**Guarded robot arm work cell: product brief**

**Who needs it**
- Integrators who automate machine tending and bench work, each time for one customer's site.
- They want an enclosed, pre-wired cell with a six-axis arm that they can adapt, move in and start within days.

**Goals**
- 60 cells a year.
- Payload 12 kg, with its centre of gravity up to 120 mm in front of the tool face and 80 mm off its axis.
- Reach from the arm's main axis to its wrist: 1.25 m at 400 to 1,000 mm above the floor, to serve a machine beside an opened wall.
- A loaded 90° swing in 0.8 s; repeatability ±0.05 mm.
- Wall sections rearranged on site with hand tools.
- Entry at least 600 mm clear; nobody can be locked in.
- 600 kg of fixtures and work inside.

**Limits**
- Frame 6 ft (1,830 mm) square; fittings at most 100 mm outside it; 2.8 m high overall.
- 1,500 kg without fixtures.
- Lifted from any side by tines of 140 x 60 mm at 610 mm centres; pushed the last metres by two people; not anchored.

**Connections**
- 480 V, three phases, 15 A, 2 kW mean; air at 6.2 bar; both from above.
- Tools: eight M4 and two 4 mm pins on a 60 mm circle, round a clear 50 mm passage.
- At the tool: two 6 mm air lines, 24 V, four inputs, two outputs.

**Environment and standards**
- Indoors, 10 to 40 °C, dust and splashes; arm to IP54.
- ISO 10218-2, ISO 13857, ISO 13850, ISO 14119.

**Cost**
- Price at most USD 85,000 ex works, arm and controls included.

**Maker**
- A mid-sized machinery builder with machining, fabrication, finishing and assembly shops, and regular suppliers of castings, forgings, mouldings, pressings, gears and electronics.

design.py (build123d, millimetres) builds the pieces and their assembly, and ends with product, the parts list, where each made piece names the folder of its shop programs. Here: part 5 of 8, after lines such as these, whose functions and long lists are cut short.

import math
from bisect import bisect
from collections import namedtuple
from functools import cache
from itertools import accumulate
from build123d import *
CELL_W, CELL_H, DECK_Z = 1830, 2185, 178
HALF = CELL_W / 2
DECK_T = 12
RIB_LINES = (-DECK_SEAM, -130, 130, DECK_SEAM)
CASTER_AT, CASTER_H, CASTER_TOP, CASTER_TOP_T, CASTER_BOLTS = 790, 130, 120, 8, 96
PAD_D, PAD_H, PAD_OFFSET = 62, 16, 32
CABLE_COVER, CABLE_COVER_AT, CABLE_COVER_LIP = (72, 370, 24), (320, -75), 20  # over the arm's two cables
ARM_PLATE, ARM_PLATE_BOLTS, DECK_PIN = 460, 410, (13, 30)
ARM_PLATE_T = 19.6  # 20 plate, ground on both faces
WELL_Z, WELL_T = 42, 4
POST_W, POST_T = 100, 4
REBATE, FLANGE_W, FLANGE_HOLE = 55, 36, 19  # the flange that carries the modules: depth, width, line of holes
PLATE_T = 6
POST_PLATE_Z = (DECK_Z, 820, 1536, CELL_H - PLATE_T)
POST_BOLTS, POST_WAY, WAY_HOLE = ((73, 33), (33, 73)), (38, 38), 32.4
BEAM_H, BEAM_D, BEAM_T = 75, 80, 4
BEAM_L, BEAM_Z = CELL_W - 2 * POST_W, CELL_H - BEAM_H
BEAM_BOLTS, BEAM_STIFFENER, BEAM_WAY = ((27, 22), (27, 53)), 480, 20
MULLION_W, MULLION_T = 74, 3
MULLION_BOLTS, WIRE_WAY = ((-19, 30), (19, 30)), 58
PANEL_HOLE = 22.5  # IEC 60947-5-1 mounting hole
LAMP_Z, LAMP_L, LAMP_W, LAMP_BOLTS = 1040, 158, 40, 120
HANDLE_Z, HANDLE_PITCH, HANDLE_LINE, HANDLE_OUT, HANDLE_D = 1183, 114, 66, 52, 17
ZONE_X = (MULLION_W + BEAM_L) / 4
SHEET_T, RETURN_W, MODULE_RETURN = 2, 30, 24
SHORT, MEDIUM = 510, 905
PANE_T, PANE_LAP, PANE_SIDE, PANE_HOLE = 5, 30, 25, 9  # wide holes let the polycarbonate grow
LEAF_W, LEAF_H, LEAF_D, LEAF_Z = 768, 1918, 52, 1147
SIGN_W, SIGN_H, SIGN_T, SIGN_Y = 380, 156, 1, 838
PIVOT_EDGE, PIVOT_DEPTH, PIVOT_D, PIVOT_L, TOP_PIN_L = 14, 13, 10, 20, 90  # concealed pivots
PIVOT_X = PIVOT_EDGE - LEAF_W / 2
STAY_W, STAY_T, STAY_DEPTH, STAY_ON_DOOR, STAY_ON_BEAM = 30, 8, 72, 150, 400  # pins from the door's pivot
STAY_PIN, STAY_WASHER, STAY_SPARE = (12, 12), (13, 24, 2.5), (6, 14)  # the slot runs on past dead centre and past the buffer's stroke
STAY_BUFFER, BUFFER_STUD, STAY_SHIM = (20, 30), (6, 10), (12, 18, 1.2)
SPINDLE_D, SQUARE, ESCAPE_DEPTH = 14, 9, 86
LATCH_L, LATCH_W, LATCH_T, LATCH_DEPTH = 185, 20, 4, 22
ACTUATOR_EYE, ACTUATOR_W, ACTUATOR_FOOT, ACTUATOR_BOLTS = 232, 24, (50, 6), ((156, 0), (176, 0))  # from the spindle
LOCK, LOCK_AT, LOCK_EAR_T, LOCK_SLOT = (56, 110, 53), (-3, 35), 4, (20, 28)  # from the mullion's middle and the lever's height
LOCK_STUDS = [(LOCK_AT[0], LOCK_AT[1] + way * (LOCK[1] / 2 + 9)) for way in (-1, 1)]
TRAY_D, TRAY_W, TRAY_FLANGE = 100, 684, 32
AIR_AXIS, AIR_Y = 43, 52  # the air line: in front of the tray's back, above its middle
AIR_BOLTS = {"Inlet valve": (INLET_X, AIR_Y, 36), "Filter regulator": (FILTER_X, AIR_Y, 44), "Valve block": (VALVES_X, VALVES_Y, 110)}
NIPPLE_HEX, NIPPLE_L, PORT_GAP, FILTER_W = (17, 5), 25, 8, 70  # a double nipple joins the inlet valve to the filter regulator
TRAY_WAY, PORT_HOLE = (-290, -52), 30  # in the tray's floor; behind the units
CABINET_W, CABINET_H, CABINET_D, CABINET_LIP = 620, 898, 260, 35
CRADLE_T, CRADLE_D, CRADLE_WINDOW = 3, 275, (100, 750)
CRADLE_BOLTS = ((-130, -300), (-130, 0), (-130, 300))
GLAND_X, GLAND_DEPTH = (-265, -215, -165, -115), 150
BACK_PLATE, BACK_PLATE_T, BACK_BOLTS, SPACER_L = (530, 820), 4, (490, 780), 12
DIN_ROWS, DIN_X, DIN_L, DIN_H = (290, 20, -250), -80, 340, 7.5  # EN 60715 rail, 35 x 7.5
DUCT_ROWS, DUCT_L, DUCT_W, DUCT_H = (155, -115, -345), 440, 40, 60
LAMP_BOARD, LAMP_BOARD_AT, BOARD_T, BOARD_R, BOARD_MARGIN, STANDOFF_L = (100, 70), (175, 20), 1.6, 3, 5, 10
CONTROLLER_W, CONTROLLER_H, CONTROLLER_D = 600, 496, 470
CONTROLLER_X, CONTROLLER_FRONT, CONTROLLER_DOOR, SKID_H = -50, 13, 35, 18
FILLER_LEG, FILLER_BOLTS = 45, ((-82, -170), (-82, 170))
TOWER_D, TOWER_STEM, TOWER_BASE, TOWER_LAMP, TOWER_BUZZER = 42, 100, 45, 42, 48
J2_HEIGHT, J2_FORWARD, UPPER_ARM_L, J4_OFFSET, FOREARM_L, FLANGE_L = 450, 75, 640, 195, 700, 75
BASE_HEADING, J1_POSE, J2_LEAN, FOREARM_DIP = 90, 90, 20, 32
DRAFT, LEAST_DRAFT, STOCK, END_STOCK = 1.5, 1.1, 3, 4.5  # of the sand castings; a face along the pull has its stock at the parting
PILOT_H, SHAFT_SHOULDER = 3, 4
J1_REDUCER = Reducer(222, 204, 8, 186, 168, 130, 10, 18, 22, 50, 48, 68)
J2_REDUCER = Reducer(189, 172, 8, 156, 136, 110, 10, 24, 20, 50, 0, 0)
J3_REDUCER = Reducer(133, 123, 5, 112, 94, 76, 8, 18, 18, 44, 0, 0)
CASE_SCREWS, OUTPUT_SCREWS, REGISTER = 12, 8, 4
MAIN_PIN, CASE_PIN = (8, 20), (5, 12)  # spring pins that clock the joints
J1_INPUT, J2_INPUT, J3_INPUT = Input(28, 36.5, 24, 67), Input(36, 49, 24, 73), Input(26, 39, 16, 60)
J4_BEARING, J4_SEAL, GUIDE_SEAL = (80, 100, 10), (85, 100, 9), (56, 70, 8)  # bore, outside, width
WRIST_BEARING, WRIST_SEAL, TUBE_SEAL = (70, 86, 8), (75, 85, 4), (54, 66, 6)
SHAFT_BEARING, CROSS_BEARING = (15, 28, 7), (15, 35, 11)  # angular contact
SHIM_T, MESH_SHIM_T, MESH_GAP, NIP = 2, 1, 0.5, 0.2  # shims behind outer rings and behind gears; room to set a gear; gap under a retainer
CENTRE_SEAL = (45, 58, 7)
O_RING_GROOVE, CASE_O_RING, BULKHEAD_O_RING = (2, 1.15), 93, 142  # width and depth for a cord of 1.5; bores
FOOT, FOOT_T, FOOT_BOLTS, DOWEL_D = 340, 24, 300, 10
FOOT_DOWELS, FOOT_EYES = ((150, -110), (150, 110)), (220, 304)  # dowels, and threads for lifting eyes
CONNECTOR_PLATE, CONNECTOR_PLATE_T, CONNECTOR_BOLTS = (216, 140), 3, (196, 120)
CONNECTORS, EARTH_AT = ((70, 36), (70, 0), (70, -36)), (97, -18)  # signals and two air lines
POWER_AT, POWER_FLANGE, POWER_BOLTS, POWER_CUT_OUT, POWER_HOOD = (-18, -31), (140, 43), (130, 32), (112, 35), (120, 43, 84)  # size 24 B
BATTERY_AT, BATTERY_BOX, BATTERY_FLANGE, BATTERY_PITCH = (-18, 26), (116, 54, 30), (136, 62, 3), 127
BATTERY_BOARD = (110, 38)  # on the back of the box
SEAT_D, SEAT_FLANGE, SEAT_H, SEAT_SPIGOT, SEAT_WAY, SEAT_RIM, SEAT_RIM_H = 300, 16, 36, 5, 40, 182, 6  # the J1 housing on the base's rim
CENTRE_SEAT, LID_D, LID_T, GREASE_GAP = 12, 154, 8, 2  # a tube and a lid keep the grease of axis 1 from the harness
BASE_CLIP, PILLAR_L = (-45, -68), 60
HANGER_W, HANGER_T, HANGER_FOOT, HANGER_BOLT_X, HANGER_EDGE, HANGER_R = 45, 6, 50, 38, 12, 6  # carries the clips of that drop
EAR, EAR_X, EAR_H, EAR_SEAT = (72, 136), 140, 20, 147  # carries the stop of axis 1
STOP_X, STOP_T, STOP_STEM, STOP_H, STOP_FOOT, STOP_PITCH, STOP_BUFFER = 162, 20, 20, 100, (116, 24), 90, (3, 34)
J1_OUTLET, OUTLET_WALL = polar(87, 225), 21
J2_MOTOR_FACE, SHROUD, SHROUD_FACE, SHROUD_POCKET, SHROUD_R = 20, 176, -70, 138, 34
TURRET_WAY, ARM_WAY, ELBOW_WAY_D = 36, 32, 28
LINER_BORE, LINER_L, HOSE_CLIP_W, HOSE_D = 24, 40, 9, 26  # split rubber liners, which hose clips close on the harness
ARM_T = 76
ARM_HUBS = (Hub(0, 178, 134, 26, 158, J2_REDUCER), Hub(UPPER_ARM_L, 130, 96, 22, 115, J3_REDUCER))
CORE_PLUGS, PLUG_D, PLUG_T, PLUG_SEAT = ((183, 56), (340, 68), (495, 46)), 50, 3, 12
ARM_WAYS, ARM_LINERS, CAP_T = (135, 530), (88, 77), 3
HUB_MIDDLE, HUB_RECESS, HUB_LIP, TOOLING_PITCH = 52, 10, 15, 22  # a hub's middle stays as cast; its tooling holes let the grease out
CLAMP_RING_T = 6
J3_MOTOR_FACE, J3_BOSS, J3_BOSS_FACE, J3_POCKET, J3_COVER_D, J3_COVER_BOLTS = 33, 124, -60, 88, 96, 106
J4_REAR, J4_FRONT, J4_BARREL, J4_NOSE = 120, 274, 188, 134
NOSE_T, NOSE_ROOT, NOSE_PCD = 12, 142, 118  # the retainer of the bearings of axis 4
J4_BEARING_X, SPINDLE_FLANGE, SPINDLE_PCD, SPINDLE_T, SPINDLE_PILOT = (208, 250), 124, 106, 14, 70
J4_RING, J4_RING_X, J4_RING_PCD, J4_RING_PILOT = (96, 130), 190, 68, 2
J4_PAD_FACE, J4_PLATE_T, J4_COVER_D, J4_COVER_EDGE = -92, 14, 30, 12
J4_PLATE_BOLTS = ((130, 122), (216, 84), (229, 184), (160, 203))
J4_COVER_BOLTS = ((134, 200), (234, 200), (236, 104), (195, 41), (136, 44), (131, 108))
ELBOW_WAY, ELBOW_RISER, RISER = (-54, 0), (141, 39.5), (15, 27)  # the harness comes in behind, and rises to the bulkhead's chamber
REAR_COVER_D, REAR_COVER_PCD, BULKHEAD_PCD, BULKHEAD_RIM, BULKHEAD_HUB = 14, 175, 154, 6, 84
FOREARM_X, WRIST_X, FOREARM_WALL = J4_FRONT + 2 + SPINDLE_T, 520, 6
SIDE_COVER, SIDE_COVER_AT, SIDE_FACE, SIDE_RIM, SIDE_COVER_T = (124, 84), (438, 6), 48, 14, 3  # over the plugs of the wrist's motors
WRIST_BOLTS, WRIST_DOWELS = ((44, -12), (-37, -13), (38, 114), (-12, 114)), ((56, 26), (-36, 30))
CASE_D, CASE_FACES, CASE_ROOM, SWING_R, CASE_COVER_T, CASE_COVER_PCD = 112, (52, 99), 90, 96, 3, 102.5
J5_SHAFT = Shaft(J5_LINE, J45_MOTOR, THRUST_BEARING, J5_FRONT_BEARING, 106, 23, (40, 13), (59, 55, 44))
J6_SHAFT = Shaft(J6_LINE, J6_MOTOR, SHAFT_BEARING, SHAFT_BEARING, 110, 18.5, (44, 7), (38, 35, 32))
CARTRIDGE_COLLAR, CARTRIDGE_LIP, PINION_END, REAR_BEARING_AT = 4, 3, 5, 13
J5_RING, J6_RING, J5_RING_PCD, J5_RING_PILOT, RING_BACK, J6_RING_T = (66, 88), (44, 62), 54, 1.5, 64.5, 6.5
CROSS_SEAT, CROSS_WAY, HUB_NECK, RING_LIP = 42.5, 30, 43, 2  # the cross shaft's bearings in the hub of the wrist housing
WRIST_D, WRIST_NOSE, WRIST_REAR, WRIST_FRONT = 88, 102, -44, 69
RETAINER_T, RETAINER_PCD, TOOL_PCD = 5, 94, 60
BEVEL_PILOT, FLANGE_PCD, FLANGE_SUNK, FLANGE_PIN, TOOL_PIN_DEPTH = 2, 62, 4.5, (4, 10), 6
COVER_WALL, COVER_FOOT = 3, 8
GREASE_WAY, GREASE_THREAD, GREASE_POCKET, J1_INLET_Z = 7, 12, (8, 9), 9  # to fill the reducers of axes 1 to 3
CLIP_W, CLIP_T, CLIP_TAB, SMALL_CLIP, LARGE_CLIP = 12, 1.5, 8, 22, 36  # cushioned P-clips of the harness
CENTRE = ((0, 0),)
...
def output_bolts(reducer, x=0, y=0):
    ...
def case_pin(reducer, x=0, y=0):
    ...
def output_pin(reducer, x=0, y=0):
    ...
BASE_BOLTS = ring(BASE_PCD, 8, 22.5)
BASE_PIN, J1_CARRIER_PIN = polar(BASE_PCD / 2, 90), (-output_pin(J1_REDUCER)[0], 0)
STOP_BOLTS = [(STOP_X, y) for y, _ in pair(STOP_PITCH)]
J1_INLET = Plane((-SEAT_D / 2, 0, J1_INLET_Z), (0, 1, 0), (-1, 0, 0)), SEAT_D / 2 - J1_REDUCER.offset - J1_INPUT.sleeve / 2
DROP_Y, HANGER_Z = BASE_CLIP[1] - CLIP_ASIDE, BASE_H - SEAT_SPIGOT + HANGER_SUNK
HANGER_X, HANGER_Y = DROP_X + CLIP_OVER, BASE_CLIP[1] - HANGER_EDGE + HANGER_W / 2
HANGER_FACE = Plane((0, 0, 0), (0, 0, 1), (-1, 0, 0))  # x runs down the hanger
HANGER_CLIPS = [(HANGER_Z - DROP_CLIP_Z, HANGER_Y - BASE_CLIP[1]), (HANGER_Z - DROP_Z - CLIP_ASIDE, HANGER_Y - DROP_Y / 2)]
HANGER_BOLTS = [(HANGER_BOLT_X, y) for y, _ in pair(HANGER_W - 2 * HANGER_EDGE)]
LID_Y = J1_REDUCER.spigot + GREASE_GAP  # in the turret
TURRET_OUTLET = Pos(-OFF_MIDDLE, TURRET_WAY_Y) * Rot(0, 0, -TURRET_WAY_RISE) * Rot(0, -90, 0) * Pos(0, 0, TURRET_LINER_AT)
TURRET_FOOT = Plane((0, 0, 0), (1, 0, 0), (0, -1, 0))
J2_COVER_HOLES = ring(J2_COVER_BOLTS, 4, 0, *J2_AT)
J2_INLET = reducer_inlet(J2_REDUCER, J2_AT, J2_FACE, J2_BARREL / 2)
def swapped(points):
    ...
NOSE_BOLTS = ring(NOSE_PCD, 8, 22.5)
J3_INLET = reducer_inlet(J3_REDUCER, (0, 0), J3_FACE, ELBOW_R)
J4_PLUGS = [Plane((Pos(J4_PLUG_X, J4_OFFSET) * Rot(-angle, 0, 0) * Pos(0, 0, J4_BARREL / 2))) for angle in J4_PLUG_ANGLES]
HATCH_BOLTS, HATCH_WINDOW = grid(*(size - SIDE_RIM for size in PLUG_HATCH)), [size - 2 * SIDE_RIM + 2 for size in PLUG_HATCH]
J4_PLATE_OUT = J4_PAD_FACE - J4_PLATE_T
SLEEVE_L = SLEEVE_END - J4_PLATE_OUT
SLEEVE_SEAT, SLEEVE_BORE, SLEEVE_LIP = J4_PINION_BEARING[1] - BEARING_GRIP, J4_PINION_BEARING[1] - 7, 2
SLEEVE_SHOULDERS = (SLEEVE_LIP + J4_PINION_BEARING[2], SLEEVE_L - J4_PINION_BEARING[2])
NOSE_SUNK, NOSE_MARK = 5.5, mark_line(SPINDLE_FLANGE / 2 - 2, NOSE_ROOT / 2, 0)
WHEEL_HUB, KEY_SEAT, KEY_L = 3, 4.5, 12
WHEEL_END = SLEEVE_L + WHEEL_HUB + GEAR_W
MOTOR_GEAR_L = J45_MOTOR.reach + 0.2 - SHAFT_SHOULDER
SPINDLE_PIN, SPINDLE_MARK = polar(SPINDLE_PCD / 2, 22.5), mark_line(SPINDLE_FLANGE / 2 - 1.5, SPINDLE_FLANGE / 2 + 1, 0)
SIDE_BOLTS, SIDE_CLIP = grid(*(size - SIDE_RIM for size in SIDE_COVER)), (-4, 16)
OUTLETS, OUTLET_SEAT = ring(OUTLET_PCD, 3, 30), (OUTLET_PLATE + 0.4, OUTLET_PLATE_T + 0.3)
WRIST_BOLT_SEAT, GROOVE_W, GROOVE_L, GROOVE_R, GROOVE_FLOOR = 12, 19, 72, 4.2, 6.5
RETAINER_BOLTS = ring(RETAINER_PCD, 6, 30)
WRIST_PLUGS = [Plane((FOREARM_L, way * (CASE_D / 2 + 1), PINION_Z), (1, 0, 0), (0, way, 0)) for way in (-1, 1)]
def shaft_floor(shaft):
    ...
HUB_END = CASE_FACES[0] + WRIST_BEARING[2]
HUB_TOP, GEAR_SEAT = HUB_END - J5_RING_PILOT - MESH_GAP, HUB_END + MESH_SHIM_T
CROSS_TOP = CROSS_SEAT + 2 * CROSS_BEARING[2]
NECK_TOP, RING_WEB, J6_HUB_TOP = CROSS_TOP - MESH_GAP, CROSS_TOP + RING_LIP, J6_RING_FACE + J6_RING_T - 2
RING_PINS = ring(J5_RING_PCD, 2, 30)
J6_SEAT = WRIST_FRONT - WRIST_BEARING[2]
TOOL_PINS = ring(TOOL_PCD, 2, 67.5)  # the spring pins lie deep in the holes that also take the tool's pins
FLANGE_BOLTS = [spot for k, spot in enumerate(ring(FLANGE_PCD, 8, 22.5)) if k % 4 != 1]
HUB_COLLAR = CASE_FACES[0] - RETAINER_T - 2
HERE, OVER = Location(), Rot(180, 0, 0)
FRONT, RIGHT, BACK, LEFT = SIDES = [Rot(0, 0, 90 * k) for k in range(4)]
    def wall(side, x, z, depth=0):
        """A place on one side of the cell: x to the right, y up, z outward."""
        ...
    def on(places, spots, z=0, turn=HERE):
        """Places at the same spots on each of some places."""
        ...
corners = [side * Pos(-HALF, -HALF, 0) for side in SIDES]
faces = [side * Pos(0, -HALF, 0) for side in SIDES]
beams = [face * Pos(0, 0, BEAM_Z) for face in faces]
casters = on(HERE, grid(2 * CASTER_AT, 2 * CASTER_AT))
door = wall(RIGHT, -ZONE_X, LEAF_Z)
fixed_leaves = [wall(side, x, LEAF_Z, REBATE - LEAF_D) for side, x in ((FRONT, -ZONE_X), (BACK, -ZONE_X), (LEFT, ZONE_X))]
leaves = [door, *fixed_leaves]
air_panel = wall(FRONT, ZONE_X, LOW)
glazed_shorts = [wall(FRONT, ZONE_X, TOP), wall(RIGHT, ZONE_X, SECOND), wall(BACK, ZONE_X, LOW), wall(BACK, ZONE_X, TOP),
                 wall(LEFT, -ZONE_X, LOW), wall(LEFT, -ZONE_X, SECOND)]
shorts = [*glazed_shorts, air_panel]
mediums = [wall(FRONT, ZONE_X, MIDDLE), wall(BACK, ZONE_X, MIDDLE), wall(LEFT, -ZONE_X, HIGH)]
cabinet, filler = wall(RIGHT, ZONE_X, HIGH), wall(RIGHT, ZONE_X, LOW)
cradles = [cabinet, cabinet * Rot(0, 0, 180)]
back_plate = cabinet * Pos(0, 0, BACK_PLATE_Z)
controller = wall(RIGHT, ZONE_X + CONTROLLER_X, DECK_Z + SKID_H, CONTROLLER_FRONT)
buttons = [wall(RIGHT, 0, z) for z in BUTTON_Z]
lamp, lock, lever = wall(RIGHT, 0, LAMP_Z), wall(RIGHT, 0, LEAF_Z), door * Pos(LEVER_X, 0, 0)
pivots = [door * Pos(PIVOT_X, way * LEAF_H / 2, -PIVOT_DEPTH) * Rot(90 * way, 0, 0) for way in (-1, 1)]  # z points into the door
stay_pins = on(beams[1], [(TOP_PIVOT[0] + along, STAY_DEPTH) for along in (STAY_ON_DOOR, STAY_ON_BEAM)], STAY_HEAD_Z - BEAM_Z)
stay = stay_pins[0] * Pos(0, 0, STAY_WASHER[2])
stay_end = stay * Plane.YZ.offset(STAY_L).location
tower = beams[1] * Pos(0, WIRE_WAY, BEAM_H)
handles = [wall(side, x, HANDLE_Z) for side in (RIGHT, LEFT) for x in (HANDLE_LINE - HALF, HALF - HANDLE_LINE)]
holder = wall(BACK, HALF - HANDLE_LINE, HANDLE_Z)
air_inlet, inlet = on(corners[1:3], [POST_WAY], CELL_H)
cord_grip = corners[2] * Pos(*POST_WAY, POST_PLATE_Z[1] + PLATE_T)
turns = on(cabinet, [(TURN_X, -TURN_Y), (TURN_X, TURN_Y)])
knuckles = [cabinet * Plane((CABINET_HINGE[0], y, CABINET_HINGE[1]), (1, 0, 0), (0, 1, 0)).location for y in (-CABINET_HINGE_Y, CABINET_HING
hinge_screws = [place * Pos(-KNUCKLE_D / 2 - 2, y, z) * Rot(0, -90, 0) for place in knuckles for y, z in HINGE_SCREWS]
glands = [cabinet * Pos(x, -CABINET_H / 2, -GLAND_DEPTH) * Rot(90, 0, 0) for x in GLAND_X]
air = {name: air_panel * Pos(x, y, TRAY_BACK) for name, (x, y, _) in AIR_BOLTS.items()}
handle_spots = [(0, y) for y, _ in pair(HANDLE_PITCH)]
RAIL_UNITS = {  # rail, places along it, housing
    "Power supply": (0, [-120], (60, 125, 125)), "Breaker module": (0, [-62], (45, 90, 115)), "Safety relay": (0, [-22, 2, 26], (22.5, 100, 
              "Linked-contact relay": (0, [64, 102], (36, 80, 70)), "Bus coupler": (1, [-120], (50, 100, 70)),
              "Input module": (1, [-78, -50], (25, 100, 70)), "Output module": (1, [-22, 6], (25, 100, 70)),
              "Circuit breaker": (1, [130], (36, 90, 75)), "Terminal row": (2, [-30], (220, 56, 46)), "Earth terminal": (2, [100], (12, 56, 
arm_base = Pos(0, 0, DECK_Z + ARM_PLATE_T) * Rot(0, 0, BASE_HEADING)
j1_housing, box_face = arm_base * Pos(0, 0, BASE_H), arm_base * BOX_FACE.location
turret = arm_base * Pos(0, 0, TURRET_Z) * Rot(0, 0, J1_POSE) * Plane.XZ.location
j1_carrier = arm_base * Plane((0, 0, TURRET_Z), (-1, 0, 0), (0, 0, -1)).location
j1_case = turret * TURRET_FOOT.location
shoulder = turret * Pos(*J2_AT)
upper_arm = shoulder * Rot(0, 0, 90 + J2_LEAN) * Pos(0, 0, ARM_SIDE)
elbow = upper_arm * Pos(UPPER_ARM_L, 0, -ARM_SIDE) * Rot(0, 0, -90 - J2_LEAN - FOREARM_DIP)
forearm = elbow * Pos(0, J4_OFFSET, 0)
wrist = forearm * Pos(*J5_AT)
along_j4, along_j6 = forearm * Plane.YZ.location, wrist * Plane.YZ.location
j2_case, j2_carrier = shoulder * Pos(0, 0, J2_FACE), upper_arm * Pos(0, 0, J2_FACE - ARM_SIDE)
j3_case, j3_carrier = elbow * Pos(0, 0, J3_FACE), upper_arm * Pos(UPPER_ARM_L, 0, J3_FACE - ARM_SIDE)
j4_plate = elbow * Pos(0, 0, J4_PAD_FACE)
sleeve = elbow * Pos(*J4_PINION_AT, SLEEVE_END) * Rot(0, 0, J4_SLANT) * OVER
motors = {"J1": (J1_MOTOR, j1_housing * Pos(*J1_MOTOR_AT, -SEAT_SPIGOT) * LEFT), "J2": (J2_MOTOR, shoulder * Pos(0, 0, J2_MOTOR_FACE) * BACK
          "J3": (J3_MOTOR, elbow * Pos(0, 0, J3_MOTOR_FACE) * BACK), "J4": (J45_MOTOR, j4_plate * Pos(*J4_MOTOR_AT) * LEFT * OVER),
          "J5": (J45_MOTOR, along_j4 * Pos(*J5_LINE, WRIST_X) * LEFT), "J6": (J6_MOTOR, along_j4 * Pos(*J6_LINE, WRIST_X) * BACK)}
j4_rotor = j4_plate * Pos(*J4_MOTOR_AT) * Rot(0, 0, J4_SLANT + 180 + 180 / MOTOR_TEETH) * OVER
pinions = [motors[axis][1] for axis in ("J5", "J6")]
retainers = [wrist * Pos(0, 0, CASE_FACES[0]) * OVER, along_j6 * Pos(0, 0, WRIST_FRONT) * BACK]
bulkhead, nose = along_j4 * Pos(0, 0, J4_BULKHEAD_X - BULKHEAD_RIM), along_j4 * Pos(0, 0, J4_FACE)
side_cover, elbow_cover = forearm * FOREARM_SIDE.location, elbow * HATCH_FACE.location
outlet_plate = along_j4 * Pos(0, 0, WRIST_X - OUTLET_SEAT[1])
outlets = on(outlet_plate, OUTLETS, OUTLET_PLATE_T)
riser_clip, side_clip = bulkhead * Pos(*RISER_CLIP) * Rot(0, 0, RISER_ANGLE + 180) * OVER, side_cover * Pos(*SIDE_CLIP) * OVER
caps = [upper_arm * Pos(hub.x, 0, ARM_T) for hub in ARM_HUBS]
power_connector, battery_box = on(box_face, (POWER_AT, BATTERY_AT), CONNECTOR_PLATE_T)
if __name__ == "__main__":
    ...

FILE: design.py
    battery_back, stop_post = battery_box * Pos(0, 0, -BATTERY_BOX[2]), j1_housing * Pos(STOP_X, 0, EAR_H)
    pillar, hanger = j1_housing * Pos(*BASE_CLIP, -SEAT_SPIGOT) * OVER, arm_base * Pos(HANGER_X, HANGER_Y, HANGER_Z) * OVER
    base_clips = [pillar * Pos(0, 0, PILLAR_L),
                  *[hanger * HANGER_FACE.location * Pos(*spot) * turn for spot, turn in zip(HANGER_CLIPS, (HERE, LEFT))]]
    grease_lid = turret * flipped(TURRET_FOOT).offset(LID_Y).location
    LINERS = {"Turret": ([turret * TURRET_OUTLET], TURRET_WAY),  # z points out of the casting
              "Arm": ([upper_arm * Pos(x, y, ARM_T / 2) * Rot(-90, 0, 0) * RIGHT for x, y in zip(ARM_WAYS, ARM_LINERS)], ARM_WAY),
              "Elbow": ([elbow * Pos(-44, *ELBOW_WAY) * Rot(0, -90, 0)], ELBOW_WAY_D)}

    EARTHED = {  # a stud each, with the way that its lug points
        "Side deck-1": Pos(HALF - 170, HALF - 140, DECK_Z) * LEFT, "Post-3": corners[2] * Pos(66, POST_T, DECK_Z + 100) * Rot(-90, 0, 0) * RIGHT,
        "Cabinet floor-1": cabinet * Pos(60, SHEET_T - CABINET_H / 2, -GLAND_DEPTH + 40) * Rot(-90, 0, 0) * RIGHT,
        "Cabinet door-1": cabinet * Pos(-230, -300, -SHEET_T) * OVER * RIGHT,
        "Connector plate-1": box_face * Pos(*EARTH_AT, CONNECTOR_PLATE_T)}

    def motor_screws(axis):
        motor, place = motors[axis]
        return on(place, motor_bolts(motor), -motor.flange, OVER)

    def down(place, *heights):
        return [place * Pos(0, 0, z) for z in heights]

    at = {
        "Middle deck": [Pos(0, 0, DECK_UNDER)], "Side deck": down(FRONT, DECK_UNDER) + down(BACK, DECK_UNDER),
        "Long rib": [Pos(0, y, 0) for y in RIB_LINES], "Cross rib": [RIGHT * Pos(0, y, 0) for y in RIB_LINES],
        "Middle skirt": faces[0::2], "End skirt": faces[1::2],
        "Caster plate": [side * Pos(CASTER_AT, CASTER_AT, CASTER_H) for side in (BACK, LEFT, FRONT, RIGHT)],
        "Caster body": casters, "Caster wheel": [caster * AXLE.location for caster in casters], "Levelling pad": on(casters, [(0, PAD_OFFSET)]),
        "Caster screw": on(casters, grid(CASTER_BOLTS, CASTER_BOLTS), CASTER_H - CASTER_TOP_T, OVER),
        "Arm plate": [Pos(0, 0, DECK_Z) * Rot(0, 0, BASE_HEADING)], "Arm plate screw": on(arm_base, grid(ARM_PLATE_BOLTS, ARM_PLATE_BOLTS)),
        "Well floor": down(HERE, WELL_Z), "Deck pin": on(HERE, DECK_PINS, DECK_Z + ARM_PLATE_T - DECK_PIN[1] - 1),
        "Post": corners, "Post plate": [place for corner in corners for place in down(corner, *POST_PLATE_Z)],
        "Post screw": on(corners, POST_BOLTS, DECK_Z + PLATE_T),
        "Top beam": beams, "Beam plate": on(beams, pair(2 * BEAM_STIFFENER) + pair(BEAM_L - PLATE_T)),
        "Beam screw": [beam * Pos(way * (BEAM_L / 2 - PLATE_T), y, z) * Rot(0, -90 * way, 0) for beam in beams for way in (-1, 1)
                       for y, z in BEAM_BOLTS],
        "Post nut": [corner * Pos(*spot, BEAM_Z + z) * turn for corner in corners for y, z in BEAM_BOLTS
                     for spot, turn in (((POST_W - POST_T, y), Rot(0, -90, 0)), ((y, POST_W - POST_T), Rot(90, 0, 0)))],
        "Beam nut": on(beams, MULLION_BOLTS, BEAM_T),
        "Control mullion": [faces[1]], "Mullion": [faces[0], faces[2], faces[3]],
        "Mullion plate": [place for k in (1, 0, 2, 3) for place in down(faces[k], DECK_Z, BEAM_Z - PLATE_T)],
        "Mullion screw": on(faces, MULLION_BOLTS, DECK_Z + PLATE_T) + on(faces, MULLION_BOLTS, BEAM_Z - PLATE_T, OVER),
        "Cable cover": on(HERE, [CABLE_COVER_AT], DECK_Z), "Cable cover screw": on(HERE, grid(*CABLE_COVER_BOLTS, *CABLE_COVER_AT), DECK_Z + SHEET_T),
        "Deck bush": on(corners[3], [POST_WAY], DECK_Z)
        + on(corners[3], [POST_WAY], CASTER_H, OVER), "Mullion bush": on(faces[1], [(0, WIRE_WAY)], BEAM_Z - PLATE_T, OVER),

        "Post bush": [corner * Pos(*POST_WAY, z + PLATE_T)
                      for corner, z in ((corners[1], POST_PLATE_Z[1]), (corners[1], POST_PLATE_Z[2]), (corners[2], POST_PLATE_Z[2]))],
        "Beam bush": [beams[1] * Pos(x, WIRE_WAY, BEAM_H / 2) * Rot(0, 90, 0) for x in (PLATE_T / 2 - BEAM_STIFFENER, PLATE_T - BEAM_L / 2)],
        "Pull handle": handles, "Handle screw": on(handles, handle_spots, -POST_T, OVER),
        "Short frame": shorts, "Medium frame": mediums, "Short pane": on(glazed_shorts, CENTRE, -SHEET_T),
        "Medium pane": on(mediums, CENTRE, -SHEET_T),
        "Short stud": on(shorts, studs_of(*window_of(SHORT)), 0, OVER), "Medium stud": on(mediums, studs_of(*window_of(MEDIUM)), 0, OVER),
        "Leaf stud": on(leaves, LEAF_STUDS, 0, OVER),
        "Short nut": on(glazed_shorts, studs_of(*window_of(SHORT)), -SHEET_T - PANE_T, OVER),
        "Tray nut": on(air_panel, stud_rows(*window_of(SHORT)[1:]), -2 * SHEET_T, OVER),
        "Medium nut": on(mediums, studs_of(*window_of(MEDIUM)), -SHEET_T - PANE_T, OVER), "Leaf nut": on(leaves, LEAF_STUDS, -SHEET_T - PANE_T, OVER),
        "Door leaf": [door], "Fixed leaf": fixed_leaves, "Lower pane": on(leaves, CENTRE, -SHEET_T), "Upper pane": on(leaves, CENTRE, -SHEET_T),
        "Leaf rail": on(leaves[:3], CENTRE, -LEAF_D) + on(leaves[3], CENTRE, -LEAF_D, Rot(0, 0, 180)),
        "Leaf gusset": [place * Rot(0, 0, turn) * Pos(0, LEAF_H / 2 - SHEET_T, -LEAF_D) for place in leaves for turn in (0, 180)],
        "Sign plate": on(leaves, [(0, SIGN_Y)], -SHEET_T), "Door band": [door], "Band": fixed_leaves,
        "Band screw, thread lock": on(leaves, BAND_HOLES, SHEET_T), "Band clinch nut": on(leaves, BAND_HOLES, -SHEET_T, OVER),
        "Pivot block": [door * Pos(PIVOT_X, way * (LEAF_H / 2 - SHEET_T - PLATE_T / 2), -PIVOT_DEPTH) * Rot(-90, 0, 0) for way in (-1, 1)],
        "Pivot screw": down(pivots[0], PIVOT_L - THRUST_H), "Pivot pin": on(beams[1], [TOP_PIVOT], BEAM_H),
        "Thrust washer": down(pivots[0], -THRUST_H), "Stay lug": down(stay_pins[0], STAY_PIN[1]), "Stay block": down(stay_pins[1], STAY_PIN[1]),
        "Door stay": [stay], "Stay washer": stay_pins, "Stay shim": on(stay, CENTRE, STAY_T), "Stay screw": on(stay_pins, CENTRE, 0, OVER),
        "Buffer plate": [stay_end], "Stay buffer": on(stay_end, [(0, BUFFER_Z)], 0, OVER),
        "Door bumper": [wall(RIGHT, -MULLION_W / 2 - 12, z, REBATE) * OVER for z in (525, 1770)],
        "Lever rose": down(lever, SHEET_T), "Lever": [lever], "Rose nut": [lever * Pos(0, 0, -SHEET_T) * OVER],
        "Door latch": down(lever, -LATCH_DEPTH), "Lock actuator": down(lever, -LATCH_DEPTH),
        "Actuator screw, thread lock": on(lever, ACTUATOR_BOLTS, ACTUATOR_FOOT[1] - LATCH_DEPTH),
        "Escape handle": [lever], "Escape screw": [lever * Pos(0, 0, -ESCAPE_DEPTH) * OVER], "Escape release": on(lock, RELEASE_AT),
        "Lock lamp": [lamp], "Lock lamp screw": on(lamp, swapped(pair(LAMP_BOLTS)), -MULLION_T, OVER), "Guard lock": [lock], "Lock bolt": [lock],
        "Lock stud": on(lock, LOCK_STUDS, 0, OVER), "Lock nut": on(lock, LOCK_STUDS, -MULLION_T - LOCK_EAR_T, OVER),
        "Emergency stop": buttons[:1], "Emergency stop head": down(buttons[0], 14), "Stop button": buttons[1:2], "Reset button": buttons[2:3],
        "Start button": buttons[3:],
        "Button nut": on(buttons, CENTRE, -MULLION_T, OVER),
        "Tower stem": [tower], "Tower nut": [tower * Pos(0, 0, -BEAM_T) * OVER],
        **{name: down(tower, TOWER_STEM + TOWER_BASE + k * TOWER_LAMP) for k, name in enumerate(("Green lamp", "Amber lamp", "Red lamp", "Buzzer"))},
        "Air tray": [air_panel], **{name: [place] for name, place in air.items()}, "Inlet knob": [air["Inlet valve"]],
        "Pressure sensor": down(air["Filter regulator"], AIR_AXIS + 35),
        "Air nipple": down(air["Inlet valve"] * AIR_PORTS.location, INLET_PORT + PORT_GAP / 2),
        "Air screw": on(air_panel, [spot for x, y, pitch in AIR_BOLTS.values() for spot in pair(pitch, x, y)], -TRAY_D, OVER),
        "Grommet": [air_panel * Pos(TRAY_WAY[0], window_of(SHORT)[1], TRAY_WAY[1]) * Rot(-90, 0, 0)],
        "Cabinet body": [cabinet], "Cabinet top": on(cabinet, [(0, CABINET_H / 2)]), "Cabinet floor": on(cabinet, [(0, -CABINET_H / 2)], 0, BACK),
        "Cabinet door": [cabinet], "Cabinet gasket": down(cabinet, -SHEET_T),
        "Hinge pin": knuckles, "Hinge socket": knuckles, "Hinge screw": hinge_screws,
        "Hinge clinch nut": on(hinge_screws, CENTRE, -2 - SHEET_T, OVER),
        "Quarter-turn housing": turns, "Quarter-turn insert": turns, "Quarter-turn nut": on(turns, CENTRE, -SHEET_T, OVER),
        "Cabinet cam": on(turns, CENTRE, -LATCH_DEPTH), "Cam screw": on(turns, CENTRE, -LATCH_DEPTH - LATCH_T, OVER),
        "Cabinet cradle": cradles, "Cradle screw": [place * Pos(CABINET_W / 2 + CRADLE_T, y, z) * Rot(0, 90, 0) for place in cradles
                                                    for z, y in CRADLE_BOLTS],
        "Cabinet clinch nut": [place * Pos(CABINET_W / 2 - SHEET_T, y, z) * Rot(0, -90, 0) for place in cradles for z, y in CRADLE_BOLTS],
        "Cable gland": glands, "Gland nut": on(glands, CENTRE, -SHEET_T, OVER),
        "Plate spacer": on(cabinet, grid(*BACK_BOLTS), -CABINET_D), "Back plate": [back_plate], "Back plate screw": on(back_plate, grid(*BACK_BOLTS)),
        "DIN rail": on(back_plate, [(DIN_X, y) for y in DIN_ROWS]), "Wire duct": on(back_plate, [(0, y) for y in DUCT_ROWS]),
        "Rail screw": on(back_plate, DIN_BOLTS, 1) + on(back_plate, DUCT_BOLTS, 2),
        **{name: on(back_plate, [(DIN_X + x, DIN_ROWS[row]) for x in spots]) for name, (row, spots, _) in RAIL_UNITS.items()},
        "Lamp board spacer": on(back_plate, board_holes(LAMP_BOARD, *LAMP_BOARD_AT)), "Lamp board": on(back_plate, [LAMP_BOARD_AT], STANDOFF_L),
        "Lamp board screw": on(back_plate, board_holes(LAMP_BOARD, *LAMP_BOARD_AT), STANDOFF_L + BOARD_T),
        "Controller": [controller], "Controller door": [controller], "Main switch": on(controller, [BREAKER]),
        "Operator panel": on(controller, [OPERATOR_PANEL]),
        "Controller door screw": on(controller, DOOR_BOLTS, -10), "Panel screw": on(on(controller, [BREAKER]), SWITCH_BOLTS, 3)
        + on(on(controller, [OPERATOR_PANEL]), PANEL_BOLTS, 3),
        "Controller emergency stop": on(controller, [CONTROLLER_STOP], 3), "Controller stop head": on(controller, [CONTROLLER_STOP], 17),
        "Skid screw": on(HERE, SKID_BOLTS, DECK_Z + SKID_H), "Controller filler": [filler],
        "Filler screw, thread lock": [filler * Pos(CONTROLLER_X + CONTROLLER_W / 2 + SHEET_T, y, z) * Rot(0, 90, 0) for z, y in FILLER_BOLTS],
        "Mains inlet": [inlet], "Air inlet": [air_inlet], "Cord grip": [cord_grip],
        "Inlet nut": on([inlet, air_inlet, cord_grip], CENTRE, -PLATE_T, OVER),
        "Earth stud": list(EARTHED.values()), "Earth lug": on(list(EARTHED.values()), CENTRE, LUG_SEAT),
        "Earth nut": on(list(EARTHED.values()), CENTRE, LUG_SEAT + LUG_T),
        "Pendant holder": [holder], "Holder screw": on(holder, handle_spots, POST_T), "Holder nut": on(holder, handle_spots, -POST_T, OVER * RIGHT),
        "Teach pendant": on(holder, [(0, POST_T - HANDLE_PITCH / 2 - 70)], POST_T + 5),

        "Foot dowel": on(arm_base, FOOT_DOWELS, -15), "Arm base": [arm_base], "Foot screw": on(arm_base, grid(FOOT_BOLTS, FOOT_BOLTS), FOOT_T),
        "Connector plate": [box_face], "Connector plate screw": on(box_face, grid(*CONNECTOR_BOLTS), CONNECTOR_PLATE_T),
        "Power connector": [power_connector], "Power connector screw": on(power_connector, grid(*POWER_BOLTS), 4),
        "Encoder connector": on(box_face, CONNECTORS[:1], CONNECTOR_PLATE_T),
        "Air fitting": on(box_face, CONNECTORS[1:], CONNECTOR_PLATE_T), "Connector nut": on(box_face, CONNECTORS, 0, OVER),
        "Battery box": [battery_box], "Battery screw": on(battery_box, pair(BATTERY_PITCH), BATTERY_FLANGE[2]),
        "Battery board spacer": on(battery_back, board_holes(BATTERY_BOARD), 0, OVER), "Battery board": on(battery_back, CENTRE, -STANDOFF_L, OVER),
        "Battery board screw": on(battery_back, board_holes(BATTERY_BOARD), -STANDOFF_L - BOARD_T, OVER),
        "J1 housing": [j1_housing], "J1 housing screw": on(j1_housing, BASE_BOLTS, SEAT_FLANGE),
        "Base pin": on(j1_housing, [BASE_PIN], -MAIN_PIN[1] / 2),
        "Stop post": [stop_post], "Stop buffer": down(stop_post, STOP_H - 1), "Stop screw": on(j1_housing, STOP_BOLTS, EAR_H + STOP_FOOT[1]),
        "Centre tube": down(j1_housing, SEAT_H - REGISTER - CENTRE_SEAT), "Grease lid": [grease_lid],
        "Centre seal": down(grease_lid, LID_T - CENTRE_SEAL[2]),
        "Clip pillar": [pillar], "Harness hanger": [hanger], "Hanger screw": on(hanger, HANGER_BOLTS, HANGER_T),
        "Base clip": base_clips, "Base clip screw": on(base_clips, CENTRE, 2 * CLIP_T),
        "Case pin": [case * Pos(*case_pin(r), -CASE_PIN[1] / 2) for case, r in ((j1_case, J1_REDUCER), (j2_case, J2_REDUCER), (j3_case, J3_REDUCER))],
        "Carrier pin": [carrier * Pos(*output_pin(r), r.height + MAIN_PIN[1] / 2) * OVER
                        for carrier, r in ((j1_carrier, J1_REDUCER), (j2_carrier, J2_REDUCER), (j3_carrier, J3_REDUCER))],
        "Grease inlet plug": [place * mouth.offset(-2).location
                              for place, (mouth, _) in ((j1_housing, J1_INLET), (turret, J2_INLET), (elbow, J3_INLET))],
        "Grease outlet plug": on(j1_case, [J1_OUTLET], -LID_Y - GREASE_THREAD - 1, OVER)
        + [place for hub in ARM_HUBS for place in on(upper_arm, pair(TOOLING_PITCH, hub.x), hub.floor + STOCK - 1)],
        **{f"{axis} draw bolt": down(motors[axis][1], gear.pinion_end) for axis, gear in (("J1", J1_INPUT), ("J2", J2_INPUT), ("J3", J3_INPUT))},
        "J1 reducer case": [j1_case], "J1 reducer carrier": [j1_carrier], "J1 case screw": on(j1_case, case_bolts(J1_REDUCER), J1_REDUCER.flange),
        "J1 carrier screw": on(j1_housing, output_bolts(J1_REDUCER), 17 - SEAT_SPIGOT, OVER),
        **{f"{axis} {part}": [place] for axis, (_, place) in motors.items() for part in ("motor", "rotor", "brake", "encoder")},
        "J4 rotor": [j4_rotor],
        **{f"{axis} motor screw": motor_screws(axis) for axis in motors},
        **{f"{axis} input gear": [motors[axis][1]] for axis in ("J1", "J2", "J3")},
        **{f"{axis} O-ring": down(place, -0.75) for axis, (_, place) in motors.items()},
        "Turret": [turret], "J2 motor cover": down(shoulder, SHROUD_FACE),
        "J2 cover screw": on(turret, J2_COVER_HOLES, SHROUD_FACE - COVER_FOOT, OVER),
        "J2 reducer case": [j2_case], "J2 reducer carrier": [j2_carrier], "J2 case screw": on(j2_case, case_bolts(J2_REDUCER), J2_REDUCER.flange),
        "Upper arm": [upper_arm], "Core plug": on(upper_arm, CORE_PLUGS, PLUG_SEAT - PLUG_T),
        "Shoulder ring": down(upper_arm, ARM_HUBS[0].floor), "Elbow ring": on(upper_arm, [(UPPER_ARM_L, 0)], ARM_HUBS[1].floor),
        "J2 carrier screw": on(upper_arm, output_bolts(J2_REDUCER), ARM_HUBS[0].floor + CLAMP_RING_T),
        "J3 carrier screw": on(upper_arm, output_bolts(J3_REDUCER, UPPER_ARM_L), ARM_HUBS[1].floor + CLAMP_RING_T),
        **{f"{name} liner": places for name, (places, _) in LINERS.items()},
        **{f"{name} hose clip": on(places, CENTRE, LINER_L - HOSE_CLIP_W - 2) for name, (places, _) in LINERS.items()},
        "Shoulder cap": caps[:1], "Elbow cap": caps[1:],
        "Cap screw": [place for cap, hub in zip(caps, ARM_HUBS) for place in on(cap, ring(hub.cap_pcd, 4, 45), CAP_T)],
        "Elbow housing": [elbow], "J3 reducer case": [j3_case], "J3 reducer carrier": [j3_carrier],
        "J3 case screw": on(j3_case, case_bolts(J3_REDUCER), J3_REDUCER.flange),
        "J3 motor cover": down(elbow, J3_BOSS_FACE), "J3 cover screw": on(elbow, ring(J3_COVER_BOLTS, 4), J3_BOSS_FACE - COVER_FOOT, OVER),
        "J4 gear plate": [j4_plate], "J4 plate screw": on(j4_plate, J4_PLATE_BOLTS, 6 - J4_PLATE_T, OVER), "Pinion sleeve": [sleeve],
        "J4 hypoid pinion": [sleeve],
        **{f"J4 pinion bearing {race}": down(sleeve, SLEEVE_LIP, SLEEVE_SHOULDERS[1]) for race in ("outer", "inner")},
        "Shaft shim": down(sleeve, SLEEVE_LIP - MESH_SHIM_T) + down(wrist, CROSS_SEAT - MESH_SHIM_T, CROSS_TOP),
        "J4 pinion spacer": down(sleeve, SLEEVE_SHOULDERS[0]), "Wheel key": [sleeve * Pos(KEY_SEAT, 0, SLEEVE_L + 1)],
        "J4 spur wheel": down(sleeve, SLEEVE_L),
        "J4 motor gear": down(j4_rotor, SHAFT_SHOULDER),
        "Gear washer": down(sleeve, WHEEL_END) + down(j4_rotor, SHAFT_SHOULDER + MOTOR_GEAR_L), "Gear screw, thread lock": down(sleeve, WHEEL_END + 2)
        + down(j4_rotor, SHAFT_SHOULDER + MOTOR_GEAR_L + 2),
        "J4 gear cover": down(elbow, J4_PLATE_OUT), "J4 cover screw": on(elbow, J4_COVER_BOLTS, J4_PLATE_OUT - COVER_FOOT, OVER),
        **{f"J4 bearing {race}": down(along_j4, *J4_BEARING_X) for race in ("outer", "inner")}, "J4 lip seal": down(along_j4, J4_FRONT - J4_SEAL[2]),
        "J4 spindle": [along_j4], "Spindle spacer": down(along_j4, J4_BEARING_X[0] + J4_BEARING[2]), "Guide tube": [along_j4],
        "Outer spacer": down(along_j4, J4_BEARING_X[0] + J4_BEARING[2]), "Nose retainer": [nose],
        "Nose screw": on(nose, NOSE_BOLTS, NOSE_T - NOSE_SUNK), "Spindle pin": on(along_j4, [SPINDLE_PIN], FOREARM_X - CASE_PIN[1] / 2),
        "J4 hypoid ring": [along_j4], "J4 ring shim": down(along_j4, J4_BEARING_X[0] - MESH_SHIM_T),
        "J4 ring screw": on(along_j4, ring(J4_RING_PCD, 8), J4_BEARING_X[0] - 10, OVER),
        "Spindle screw": on(along_j4, swapped(ring(SPINDLE_PCD, 8)), FOREARM_X - SPINDLE_T + 7, OVER),
        "Bulkhead": [bulkhead], "Bulkhead O-ring": down(bulkhead, BULKHEAD_RIM - O_RING_GROOVE[1] / 2), "Guide tube seal": [bulkhead],
        "Bulkhead screw": on(bulkhead, ring(BULKHEAD_PCD, 4), 0, OVER),
        "Riser clip": [riser_clip], "Riser clip screw": down(riser_clip, 2 * CLIP_T),
        "Forearm cover": [side_cover], "Forearm cover screw": on(side_cover, SIDE_BOLTS, SIDE_COVER_T), "Forearm clip": [side_clip],
        "Forearm clip screw": on(side_cover, [SIDE_CLIP], SIDE_COVER_T), "Forearm clip nut": down(side_clip, 2 * CLIP_T),
        "Elbow cover": [elbow_cover], "Elbow cover screw": on(elbow_cover, HATCH_BOLTS, SIDE_COVER_T),
        "Outlet plate": [outlet_plate], "Air outlet": outlets[:2], "Tool socket": outlets[2:], "Outlet nut": on(outlet_plate, OUTLETS, 0, OVER),
        "J4 grease plug": [elbow * plane.offset(-3).location for plane in J4_PLUGS],
        "Wrist grease plug": [forearm * plane.offset(-1).location for plane in WRIST_PLUGS],
        "Rear cover": down(along_j4, J4_REAR), "Rear cover screw": on(along_j4, ring(REAR_COVER_PCD, 4, 45), J4_REAR - 6, OVER),
        "Forearm": [forearm], "Wrist arm": [forearm], "Wrist arm screw": on(along_j4, WRIST_BOLTS, WRIST_X + WRIST_BOLT_SEAT),
        "Wrist dowel": on(along_j4, WRIST_DOWELS, WRIST_X + 8, OVER),
        "J5 hypoid pinion": pinions[:1], "J6 hypoid pinion": pinions[1:],
        **{f"J5 thrust bearing {race}": down(pinions[0], REAR_BEARING_AT) for race in ("outer", "inner")},
        **{f"J5 pinion bearing {race}": down(pinions[0], J5_SHAFT.front_at) for race in ("outer", "inner")},

        **{f"Wrist pinion bearing {race}": down(pinions[1], J6_SHAFT.front_at, REAR_BEARING_AT) for race in ("outer", "inner")},
        "Pinion shim": down(pinions[1], shaft_floor(J6_SHAFT) - SHIM_T), "Cross shim": down(wrist, CROSS_SEAT - MESH_SHIM_T),
        "Front shim": down(pinions[0], shaft_floor(J5_SHAFT) - SHIM_T),
        **{f"{axis} {part}": [motors[axis][1]] for axis in ("J5", "J6") for part in ("cartridge", "preload nut")},
        "Wrist ring shim": down(wrist, HUB_END) + down(along_j6, J6_SEAT - MESH_SHIM_T), "Seal track": down(wrist, HUB_COLLAR),
        **{f"Crossed roller bearing {race}": down(wrist, CASE_FACES[0]) + down(along_j6, J6_SEAT) for race in ("outer", "inner")},
        "Wrist retainer": retainers, "Wrist lip seal": on(retainers, CENTRE, RETAINER_T - WRIST_SEAL[2]),
        "Retainer screw": on(retainers, RETAINER_BOLTS, RETAINER_T),
        "Wrist housing": [wrist], "J5 hypoid ring": [wrist], "J5 ring screw": on(wrist, ring(J5_RING_PCD, 6), RING_WEB),
        "Ring pin": on(wrist, RING_PINS, HUB_TOP - CASE_PIN[1] / 2),
        "J6 hypoid ring": [wrist], "J6 ring washer": down(wrist, J6_HUB_TOP), "J6 ring screw, thread lock": down(wrist, J6_HUB_TOP + 2),
        "J6 bevel pinion": [wrist],
        **{f"Cross shaft bearing {race}": down(wrist, CROSS_SEAT, CROSS_SEAT + CROSS_BEARING[2]) for race in ("outer", "inner")},
        "Gear case cover": down(wrist, CASE_FACES[1]), "Gear case O-ring": down(wrist, CASE_FACES[1] - O_RING_GROOVE[1] / 2),
        "Gear case screw": on(wrist, ring(CASE_COVER_PCD, 6), CASE_FACES[1] + CASE_COVER_T),
        "J6 bevel ring": [along_j6], "Wrist tube": [along_j6], "Wrist tube seal": down(along_j6, WRIST_REAR), "Tool flange": [along_j6],
        "Flange screw": on(along_j6, FLANGE_BOLTS, FLANGE_L - FLANGE_SUNK),
        "Flange pin": on(along_j6, TOOL_PINS, FLANGE_L - TOOL_PIN_DEPTH - FLANGE_PIN[1]),
    }

    # The modules are screwed from inside, through the flange of a post or of a mullion.
    backs = {"Short": (on(shorts, module_bolts(SHORT), -REBATE), SHEET_T), "Medium": (on(mediums, module_bolts(MEDIUM), -REBATE), SHEET_T),
             "Leaf": (on(fixed_leaves, LEAF_BOLTS, -LEAF_D), SHEET_T), "Cradle": (on(cradles, module_bolts(MEDIUM)[1:3], -REBATE), CRADLE_T),
             "Filler": (on(filler, module_bolts(SHORT)[1:3], -REBATE), SHEET_T)}
    at.update({f"{kind} clinch nut": on(holes, CENTRE, sheet) for kind, (holes, sheet) in backs.items()})
    module_holes = [hole for holes, _ in backs.values() for hole in holes]
    at["Module screw"] = [hole * Pos(0, 0, -POST_T if min(abs(hole.position.X), abs(hole.position.Y)) > ZONE_X else -MULLION_T) * OVER
                          for hole in module_holes]

    SCREWS = {
        "Caster screw": "DIN7984 M12x20", "Cable cover screw": "ISO7380 M6x10", "Arm plate screw": "ISO4762 M12x35",
        "Post screw": "ISO4762 M12x20", "Beam screw": "ISO4017 M8x20", "Mullion screw": "ISO4762 M8x20", "Handle screw": "ISO4762 M8x16",
        "Module screw": "ISO7380 M5x12", "Band screw, thread lock": "ISO7380 M4x8", "Escape screw": "ISO7380 M5x20", 
        "Lock lamp screw": "ISO7380 M4x10", "Actuator screw, thread lock": "ISO7380 M4x10", "Air screw": "ISO7380 M5x10",
              "Cam screw": "ISO7380 M6x10",
        "Controller door screw": "ISO4762 M6x35", "Panel screw": "ISO7380 M4x10", "Hinge screw": "ISO7380 M4x8",
        "Cradle screw": "ISO7380 M5x10", "Back plate screw": "ISO7380 M5x12", "Rail screw": "ISO7380 M4x6", "Lamp board screw": "ISO4762 M3x8",
        "Skid screw": "ISO4762 M10x30", "Filler screw, thread lock": "ISO7380 M5x10",
        "Holder screw": "ISO7380 M8x16", "Foot screw": "ISO4762 M16x40", "Connector plate screw": "ISO7380 M5x12", "Battery screw": "ISO7380 M4x8",
        "Battery board screw": "ISO4762 M3x8", "Power connector screw": "ISO4762 M4x10", "Base clip screw": "ISO7380 M6x12",
        "J1 draw bolt": "ISO4762 M6x50", "J2 draw bolt": "ISO4762 M8x45", "J3 draw bolt": "ISO4762 M5x35",
        "Stop screw": "ISO4762 M10x40", "J1 housing screw": "ISO4762 M10x30", "J1 case screw": "ISO4762 M8x35", "J1 carrier screw": "ISO4762 M10x35",
        "J1 motor screw": "ISO4762 M6x20", "Hanger screw": "ISO4762 M6x16",
        "J2 motor screw": "ISO4762 M8x25", "J2 cover screw": "ISO4762 M5x16", "J2 case screw": "ISO4762 M8x35", "J2 carrier screw": "ISO4762 M10x45",
        "Cap screw": "ISO7380 M4x10",
        "J3 motor screw": "ISO4762 M5x20", "J3 cover screw": "ISO4762 M4x14", "J3 case screw": "ISO4762 M5x25", "J3 carrier screw": "ISO4762 M8x40",
        "J4 motor screw": "ISO4762 M5x16", "J4 plate screw": "ISO4762 M5x16", "J4 cover screw": "ISO4762 M4x14",
        "Gear screw, thread lock": "ISO7380 M5x12", "J4 ring screw": "ISO4762 M5x20",
        "Spindle screw": "ISO4762 M6x16", "Bulkhead screw": "ISO4762 M4x12", "Rear cover screw": "ISO4762 M4x12", "Wrist arm screw": "ISO4762 M6x20",
        "J5 motor screw": "ISO4762 M5x16", "J6 motor screw": "ISO4762 M3x10", "Retainer screw": "ISO10642 M3x10", "J5 ring screw": "ISO10642 M5x20",
        "J6 ring screw, thread lock": "ISO7380 M5x12",
        "Gear case screw": "ISO7380 M3x10", "Flange screw": "ISO4762 M4x16", "Nose screw": "ISO4762 M5x16", "Elbow cover screw": "ISO7380 M4x10",
        "Riser clip screw": "ISO7380 M4x8", "Forearm cover screw": "ISO7380 M4x10", "Forearm clip screw": "ISO7380 M5x16"}

    def screws(name):
        return [place * make_screw(SCREWS[name]) for place in at[name]]

    def rail_units(name):
        return [place * make_rail_unit(*RAIL_UNITS[name][2]) for place in at[name]]

    def placed(name, piece):
        return [place * piece for place in at[name]]

    assembly = Compound(children=[
        *placed("Middle deck", make_middle_deck()),  # Middle deck
        *placed("Side deck", make_side_deck()),  # Side deck
        *placed("Long rib", make_long_rib()),  # Long rib
        *placed("Cross rib", make_cross_rib()),  # Cross rib
        *placed("Middle skirt", make_middle_skirt()),  # Middle skirt
        *placed("End skirt", make_end_skirt()),  # End skirt
        *placed("Caster plate", make_caster_plate()),  # Caster plate
        *placed("Caster body", make_caster_body()),  # Caster body
        *placed("Caster wheel", make_caster_wheel()),  # Caster wheel
        *placed("Levelling pad", make_caster_pad()),  # Levelling pad
        *screws("Caster screw"),  # Caster screw
        *placed("Arm plate", make_arm_plate()),  # Arm plate
        *screws("Arm plate screw"),  # Arm plate screw
        *placed("Deck pin", make_pin(*DECK_PIN)),  # Deck pin
        *placed("Well floor", make_well_floor()),  # Well floor
        *placed("Post", make_post()),  # Post
        *placed("Post plate", make_post_plate()),  # Post plate
        *screws("Post screw"),  # Post screw
        *placed("Top beam", make_top_beam()),  # Top beam
        *placed("Beam plate", make_beam_plate()),  # Beam plate
        *screws("Beam screw"),  # Beam screw
        *placed("Post nut", make_weld_nut()),  # Post nut
        *placed("Beam nut", make_weld_nut()),  # Beam nut
        *placed("Control mullion", make_control_mullion()),  # Control mullion
        *placed("Mullion", make_mullion()),  # Mullion
        *placed("Mullion plate", make_mullion_plate()),  # Mullion plate
        *screws("Mullion screw"),  # Mullion screw
        *placed("Cable cover", make_cable_cover()),  # Cable cover
        *screws("Cable cover screw"),  # Cable cover screw
        *placed("Deck bush", make_bush(PANEL_HOLE, DECK_T, PLATE_T + 2)),  # Deck bush
        *placed("Mullion bush", make_bush(PANEL_HOLE, PLATE_T + BEAM_T)),  # Mullion bush
        *placed("Post bush", make_bush(WAY_HOLE, PLATE_T)),  # Post bush
        *placed("Beam bush", make_bush(BEAM_WAY, PLATE_T)),  # Beam bush
        *placed("Pull handle", make_pull_handle()),  # Pull handle
        *screws("Handle screw"),  # Handle screw
        *placed("Short frame", make_short_frame()),  # Short frame
        *placed("Medium frame", make_medium_frame()),  # Medium frame
        *placed("Short pane", make_short_pane()),  # Short pane
        *placed("Medium pane", make_medium_pane()),  # Medium pane
        *placed("Short stud", make_stud()),  # Short stud
        *placed("Medium stud", make_stud()),  # Medium stud
        *placed("Leaf stud", make_stud()),  # Leaf stud
        *placed("Short nut", make_pane_nut()),  # Short nut
        *placed("Medium nut", make_pane_nut()),  # Medium nut
        *placed("Leaf nut", make_pane_nut()),  # Leaf nut
        *placed("Door leaf", make_door_leaf()),  # Door leaf
        *placed("Fixed leaf", make_fixed_leaf()),  # Fixed leaf
        *placed("Lower pane", make_lower_pane()),  # Lower pane
        *placed("Upper pane", make_upper_pane()),  # Upper pane
        *placed("Leaf rail", make_leaf_rail()),  # Leaf rail
        *placed("Leaf gusset", make_leaf_gusset()),  # Leaf gusset
        *placed("Sign plate", make_sign_plate()),  # Sign plate
        *placed("Door band", make_door_band()),  # Door band
        *placed("Band", make_band()),  # Band
        *screws("Band screw, thread lock"),  # Band screw, thread lock
        *placed("Band clinch nut", make_clinch_nut(4)),  # Band clinch nut
        *placed("Pivot block", make_pivot_block()),  # Pivot block
        *placed("Pivot screw", make_shoulder_screw(PIVOT_D, PIVOT_L)),  # Pivot screw
        *placed("Pivot pin", make_pivot_pin()),  # Pivot pin
        *placed("Thrust washer", make_thrust_washer()),  # Thrust washer
        *placed("Stay lug", make_stay_lug()),  # Stay lug
        *placed("Stay block", make_stay_block()),  # Stay block
        *placed("Door stay", make_door_stay()),  # Door stay
        *placed("Buffer plate", make_buffer_plate()),  # Buffer plate
        *placed("Stay buffer", make_stay_buffer()),  # Stay buffer
        *placed("Stay washer", make_ring(*STAY_WASHER)),  # Stay washer
        *placed("Stay shim", make_ring(*STAY_SHIM)),  # Stay shim
        *placed("Stay screw", make_shoulder_screw(*STAY_PIN)),  # Stay screw
        *placed("Door bumper", make_bumper()),  # Door bumper
        *placed("Lever rose", make_door_rose()),  # Lever rose
        *placed("Lever", make_lever()),  # Lever
        *placed("Rose nut", make_ring_nut()),  # Rose nut
        *placed("Door latch", make_door_latch()),  # Door latch
        *placed("Lock actuator", make_lock_actuator()),  # Lock actuator
        *screws("Actuator screw, thread lock"),  # Actuator screw, thread lock
        *placed("Escape handle", make_escape_handle()),  # Escape handle
        *screws("Escape screw"),  # Escape screw
        *placed("Lock lamp", make_lock_lamp()),  # Lock lamp
        *screws("Lock lamp screw"),  # Lock lamp screw
        *placed("Guard lock", make_guard_lock()),  # Guard lock
        *placed("Lock bolt", make_lock_bolt()),  # Lock bolt
        *placed("Escape release", make_escape_release()),  # Escape release
        *placed("Lock stud", make_stud()),  # Lock stud
        *placed("Lock nut", make_nut(5, 7.1, 11.8)),  # Lock nut
        *placed("Emergency stop", make_stop_collar()),  # Emergency stop
        *placed("Emergency stop head", make_stop_mushroom()),  # Emergency stop head
        *placed("Stop button", make_push_button()),  # Stop button
        *placed("Reset button", make_push_button()),  # Reset button
        *placed("Start button", make_push_button()),  # Start button
        *placed("Button nut", make_ring_nut()),  # Button nut
        *placed("Tower stem", make_tower_stem()),  # Tower stem
        *placed("Tower nut", make_ring_nut()),  # Tower nut
        *placed("Green lamp", make_tower_lamp()),  # Green lamp
        *placed("Amber lamp", make_tower_lamp()),  # Amber lamp
        *placed("Red lamp", make_tower_lamp()),  # Red lamp
        *placed("Buzzer", make_tower_buzzer()),  # Buzzer
        *placed("Air tray", make_air_tray()),  # Air tray
        *placed("Tray nut", make_nut(5, 7.1, 11.8)),  # Tray nut
        *placed("Inlet valve", make_inlet_valve()),  # Inlet valve
        *placed("Filter regulator", make_filter_regulator()),  # Filter regulator
        *placed("Air nipple", make_air_nipple()),  # Air nipple
        *placed("Valve block", make_valve_block()),  # Valve block
        *placed("Inlet knob", make_inlet_knob()),  # Inlet knob
        *placed("Pressure sensor", make_pressure_sensor()),  # Pressure sensor
        *screws("Air screw"),  # Air screw
        *placed("Grommet", make_grommet()),  # Grommet
        *placed("Cabinet body", make_cabinet_body()),  # Cabinet body
        *placed("Cabinet top", make_cabinet_top()),  # Cabinet top
        *placed("Cabinet floor", make_cabinet_floor()),  # Cabinet floor
        *placed("Cabinet door", make_cabinet_door()),  # Cabinet door
        *placed("Cabinet gasket", make_cabinet_gasket()),  # Cabinet gasket
        *placed("Hinge pin", make_hinge_pin()),  # Hinge pin
        *placed("Hinge socket", make_hinge_socket()),  # Hinge socket
        *screws("Hinge screw"),  # Hinge screw
        *placed("Hinge clinch nut", make_clinch_nut(4)),  # Hinge clinch nut
        *placed("Quarter-turn housing", make_rose()),  # Quarter-turn housing
        *placed("Quarter-turn insert", make_turn_insert()),  # Quarter-turn insert
        *placed("Quarter-turn nut", make_ring_nut()),  # Quarter-turn nut
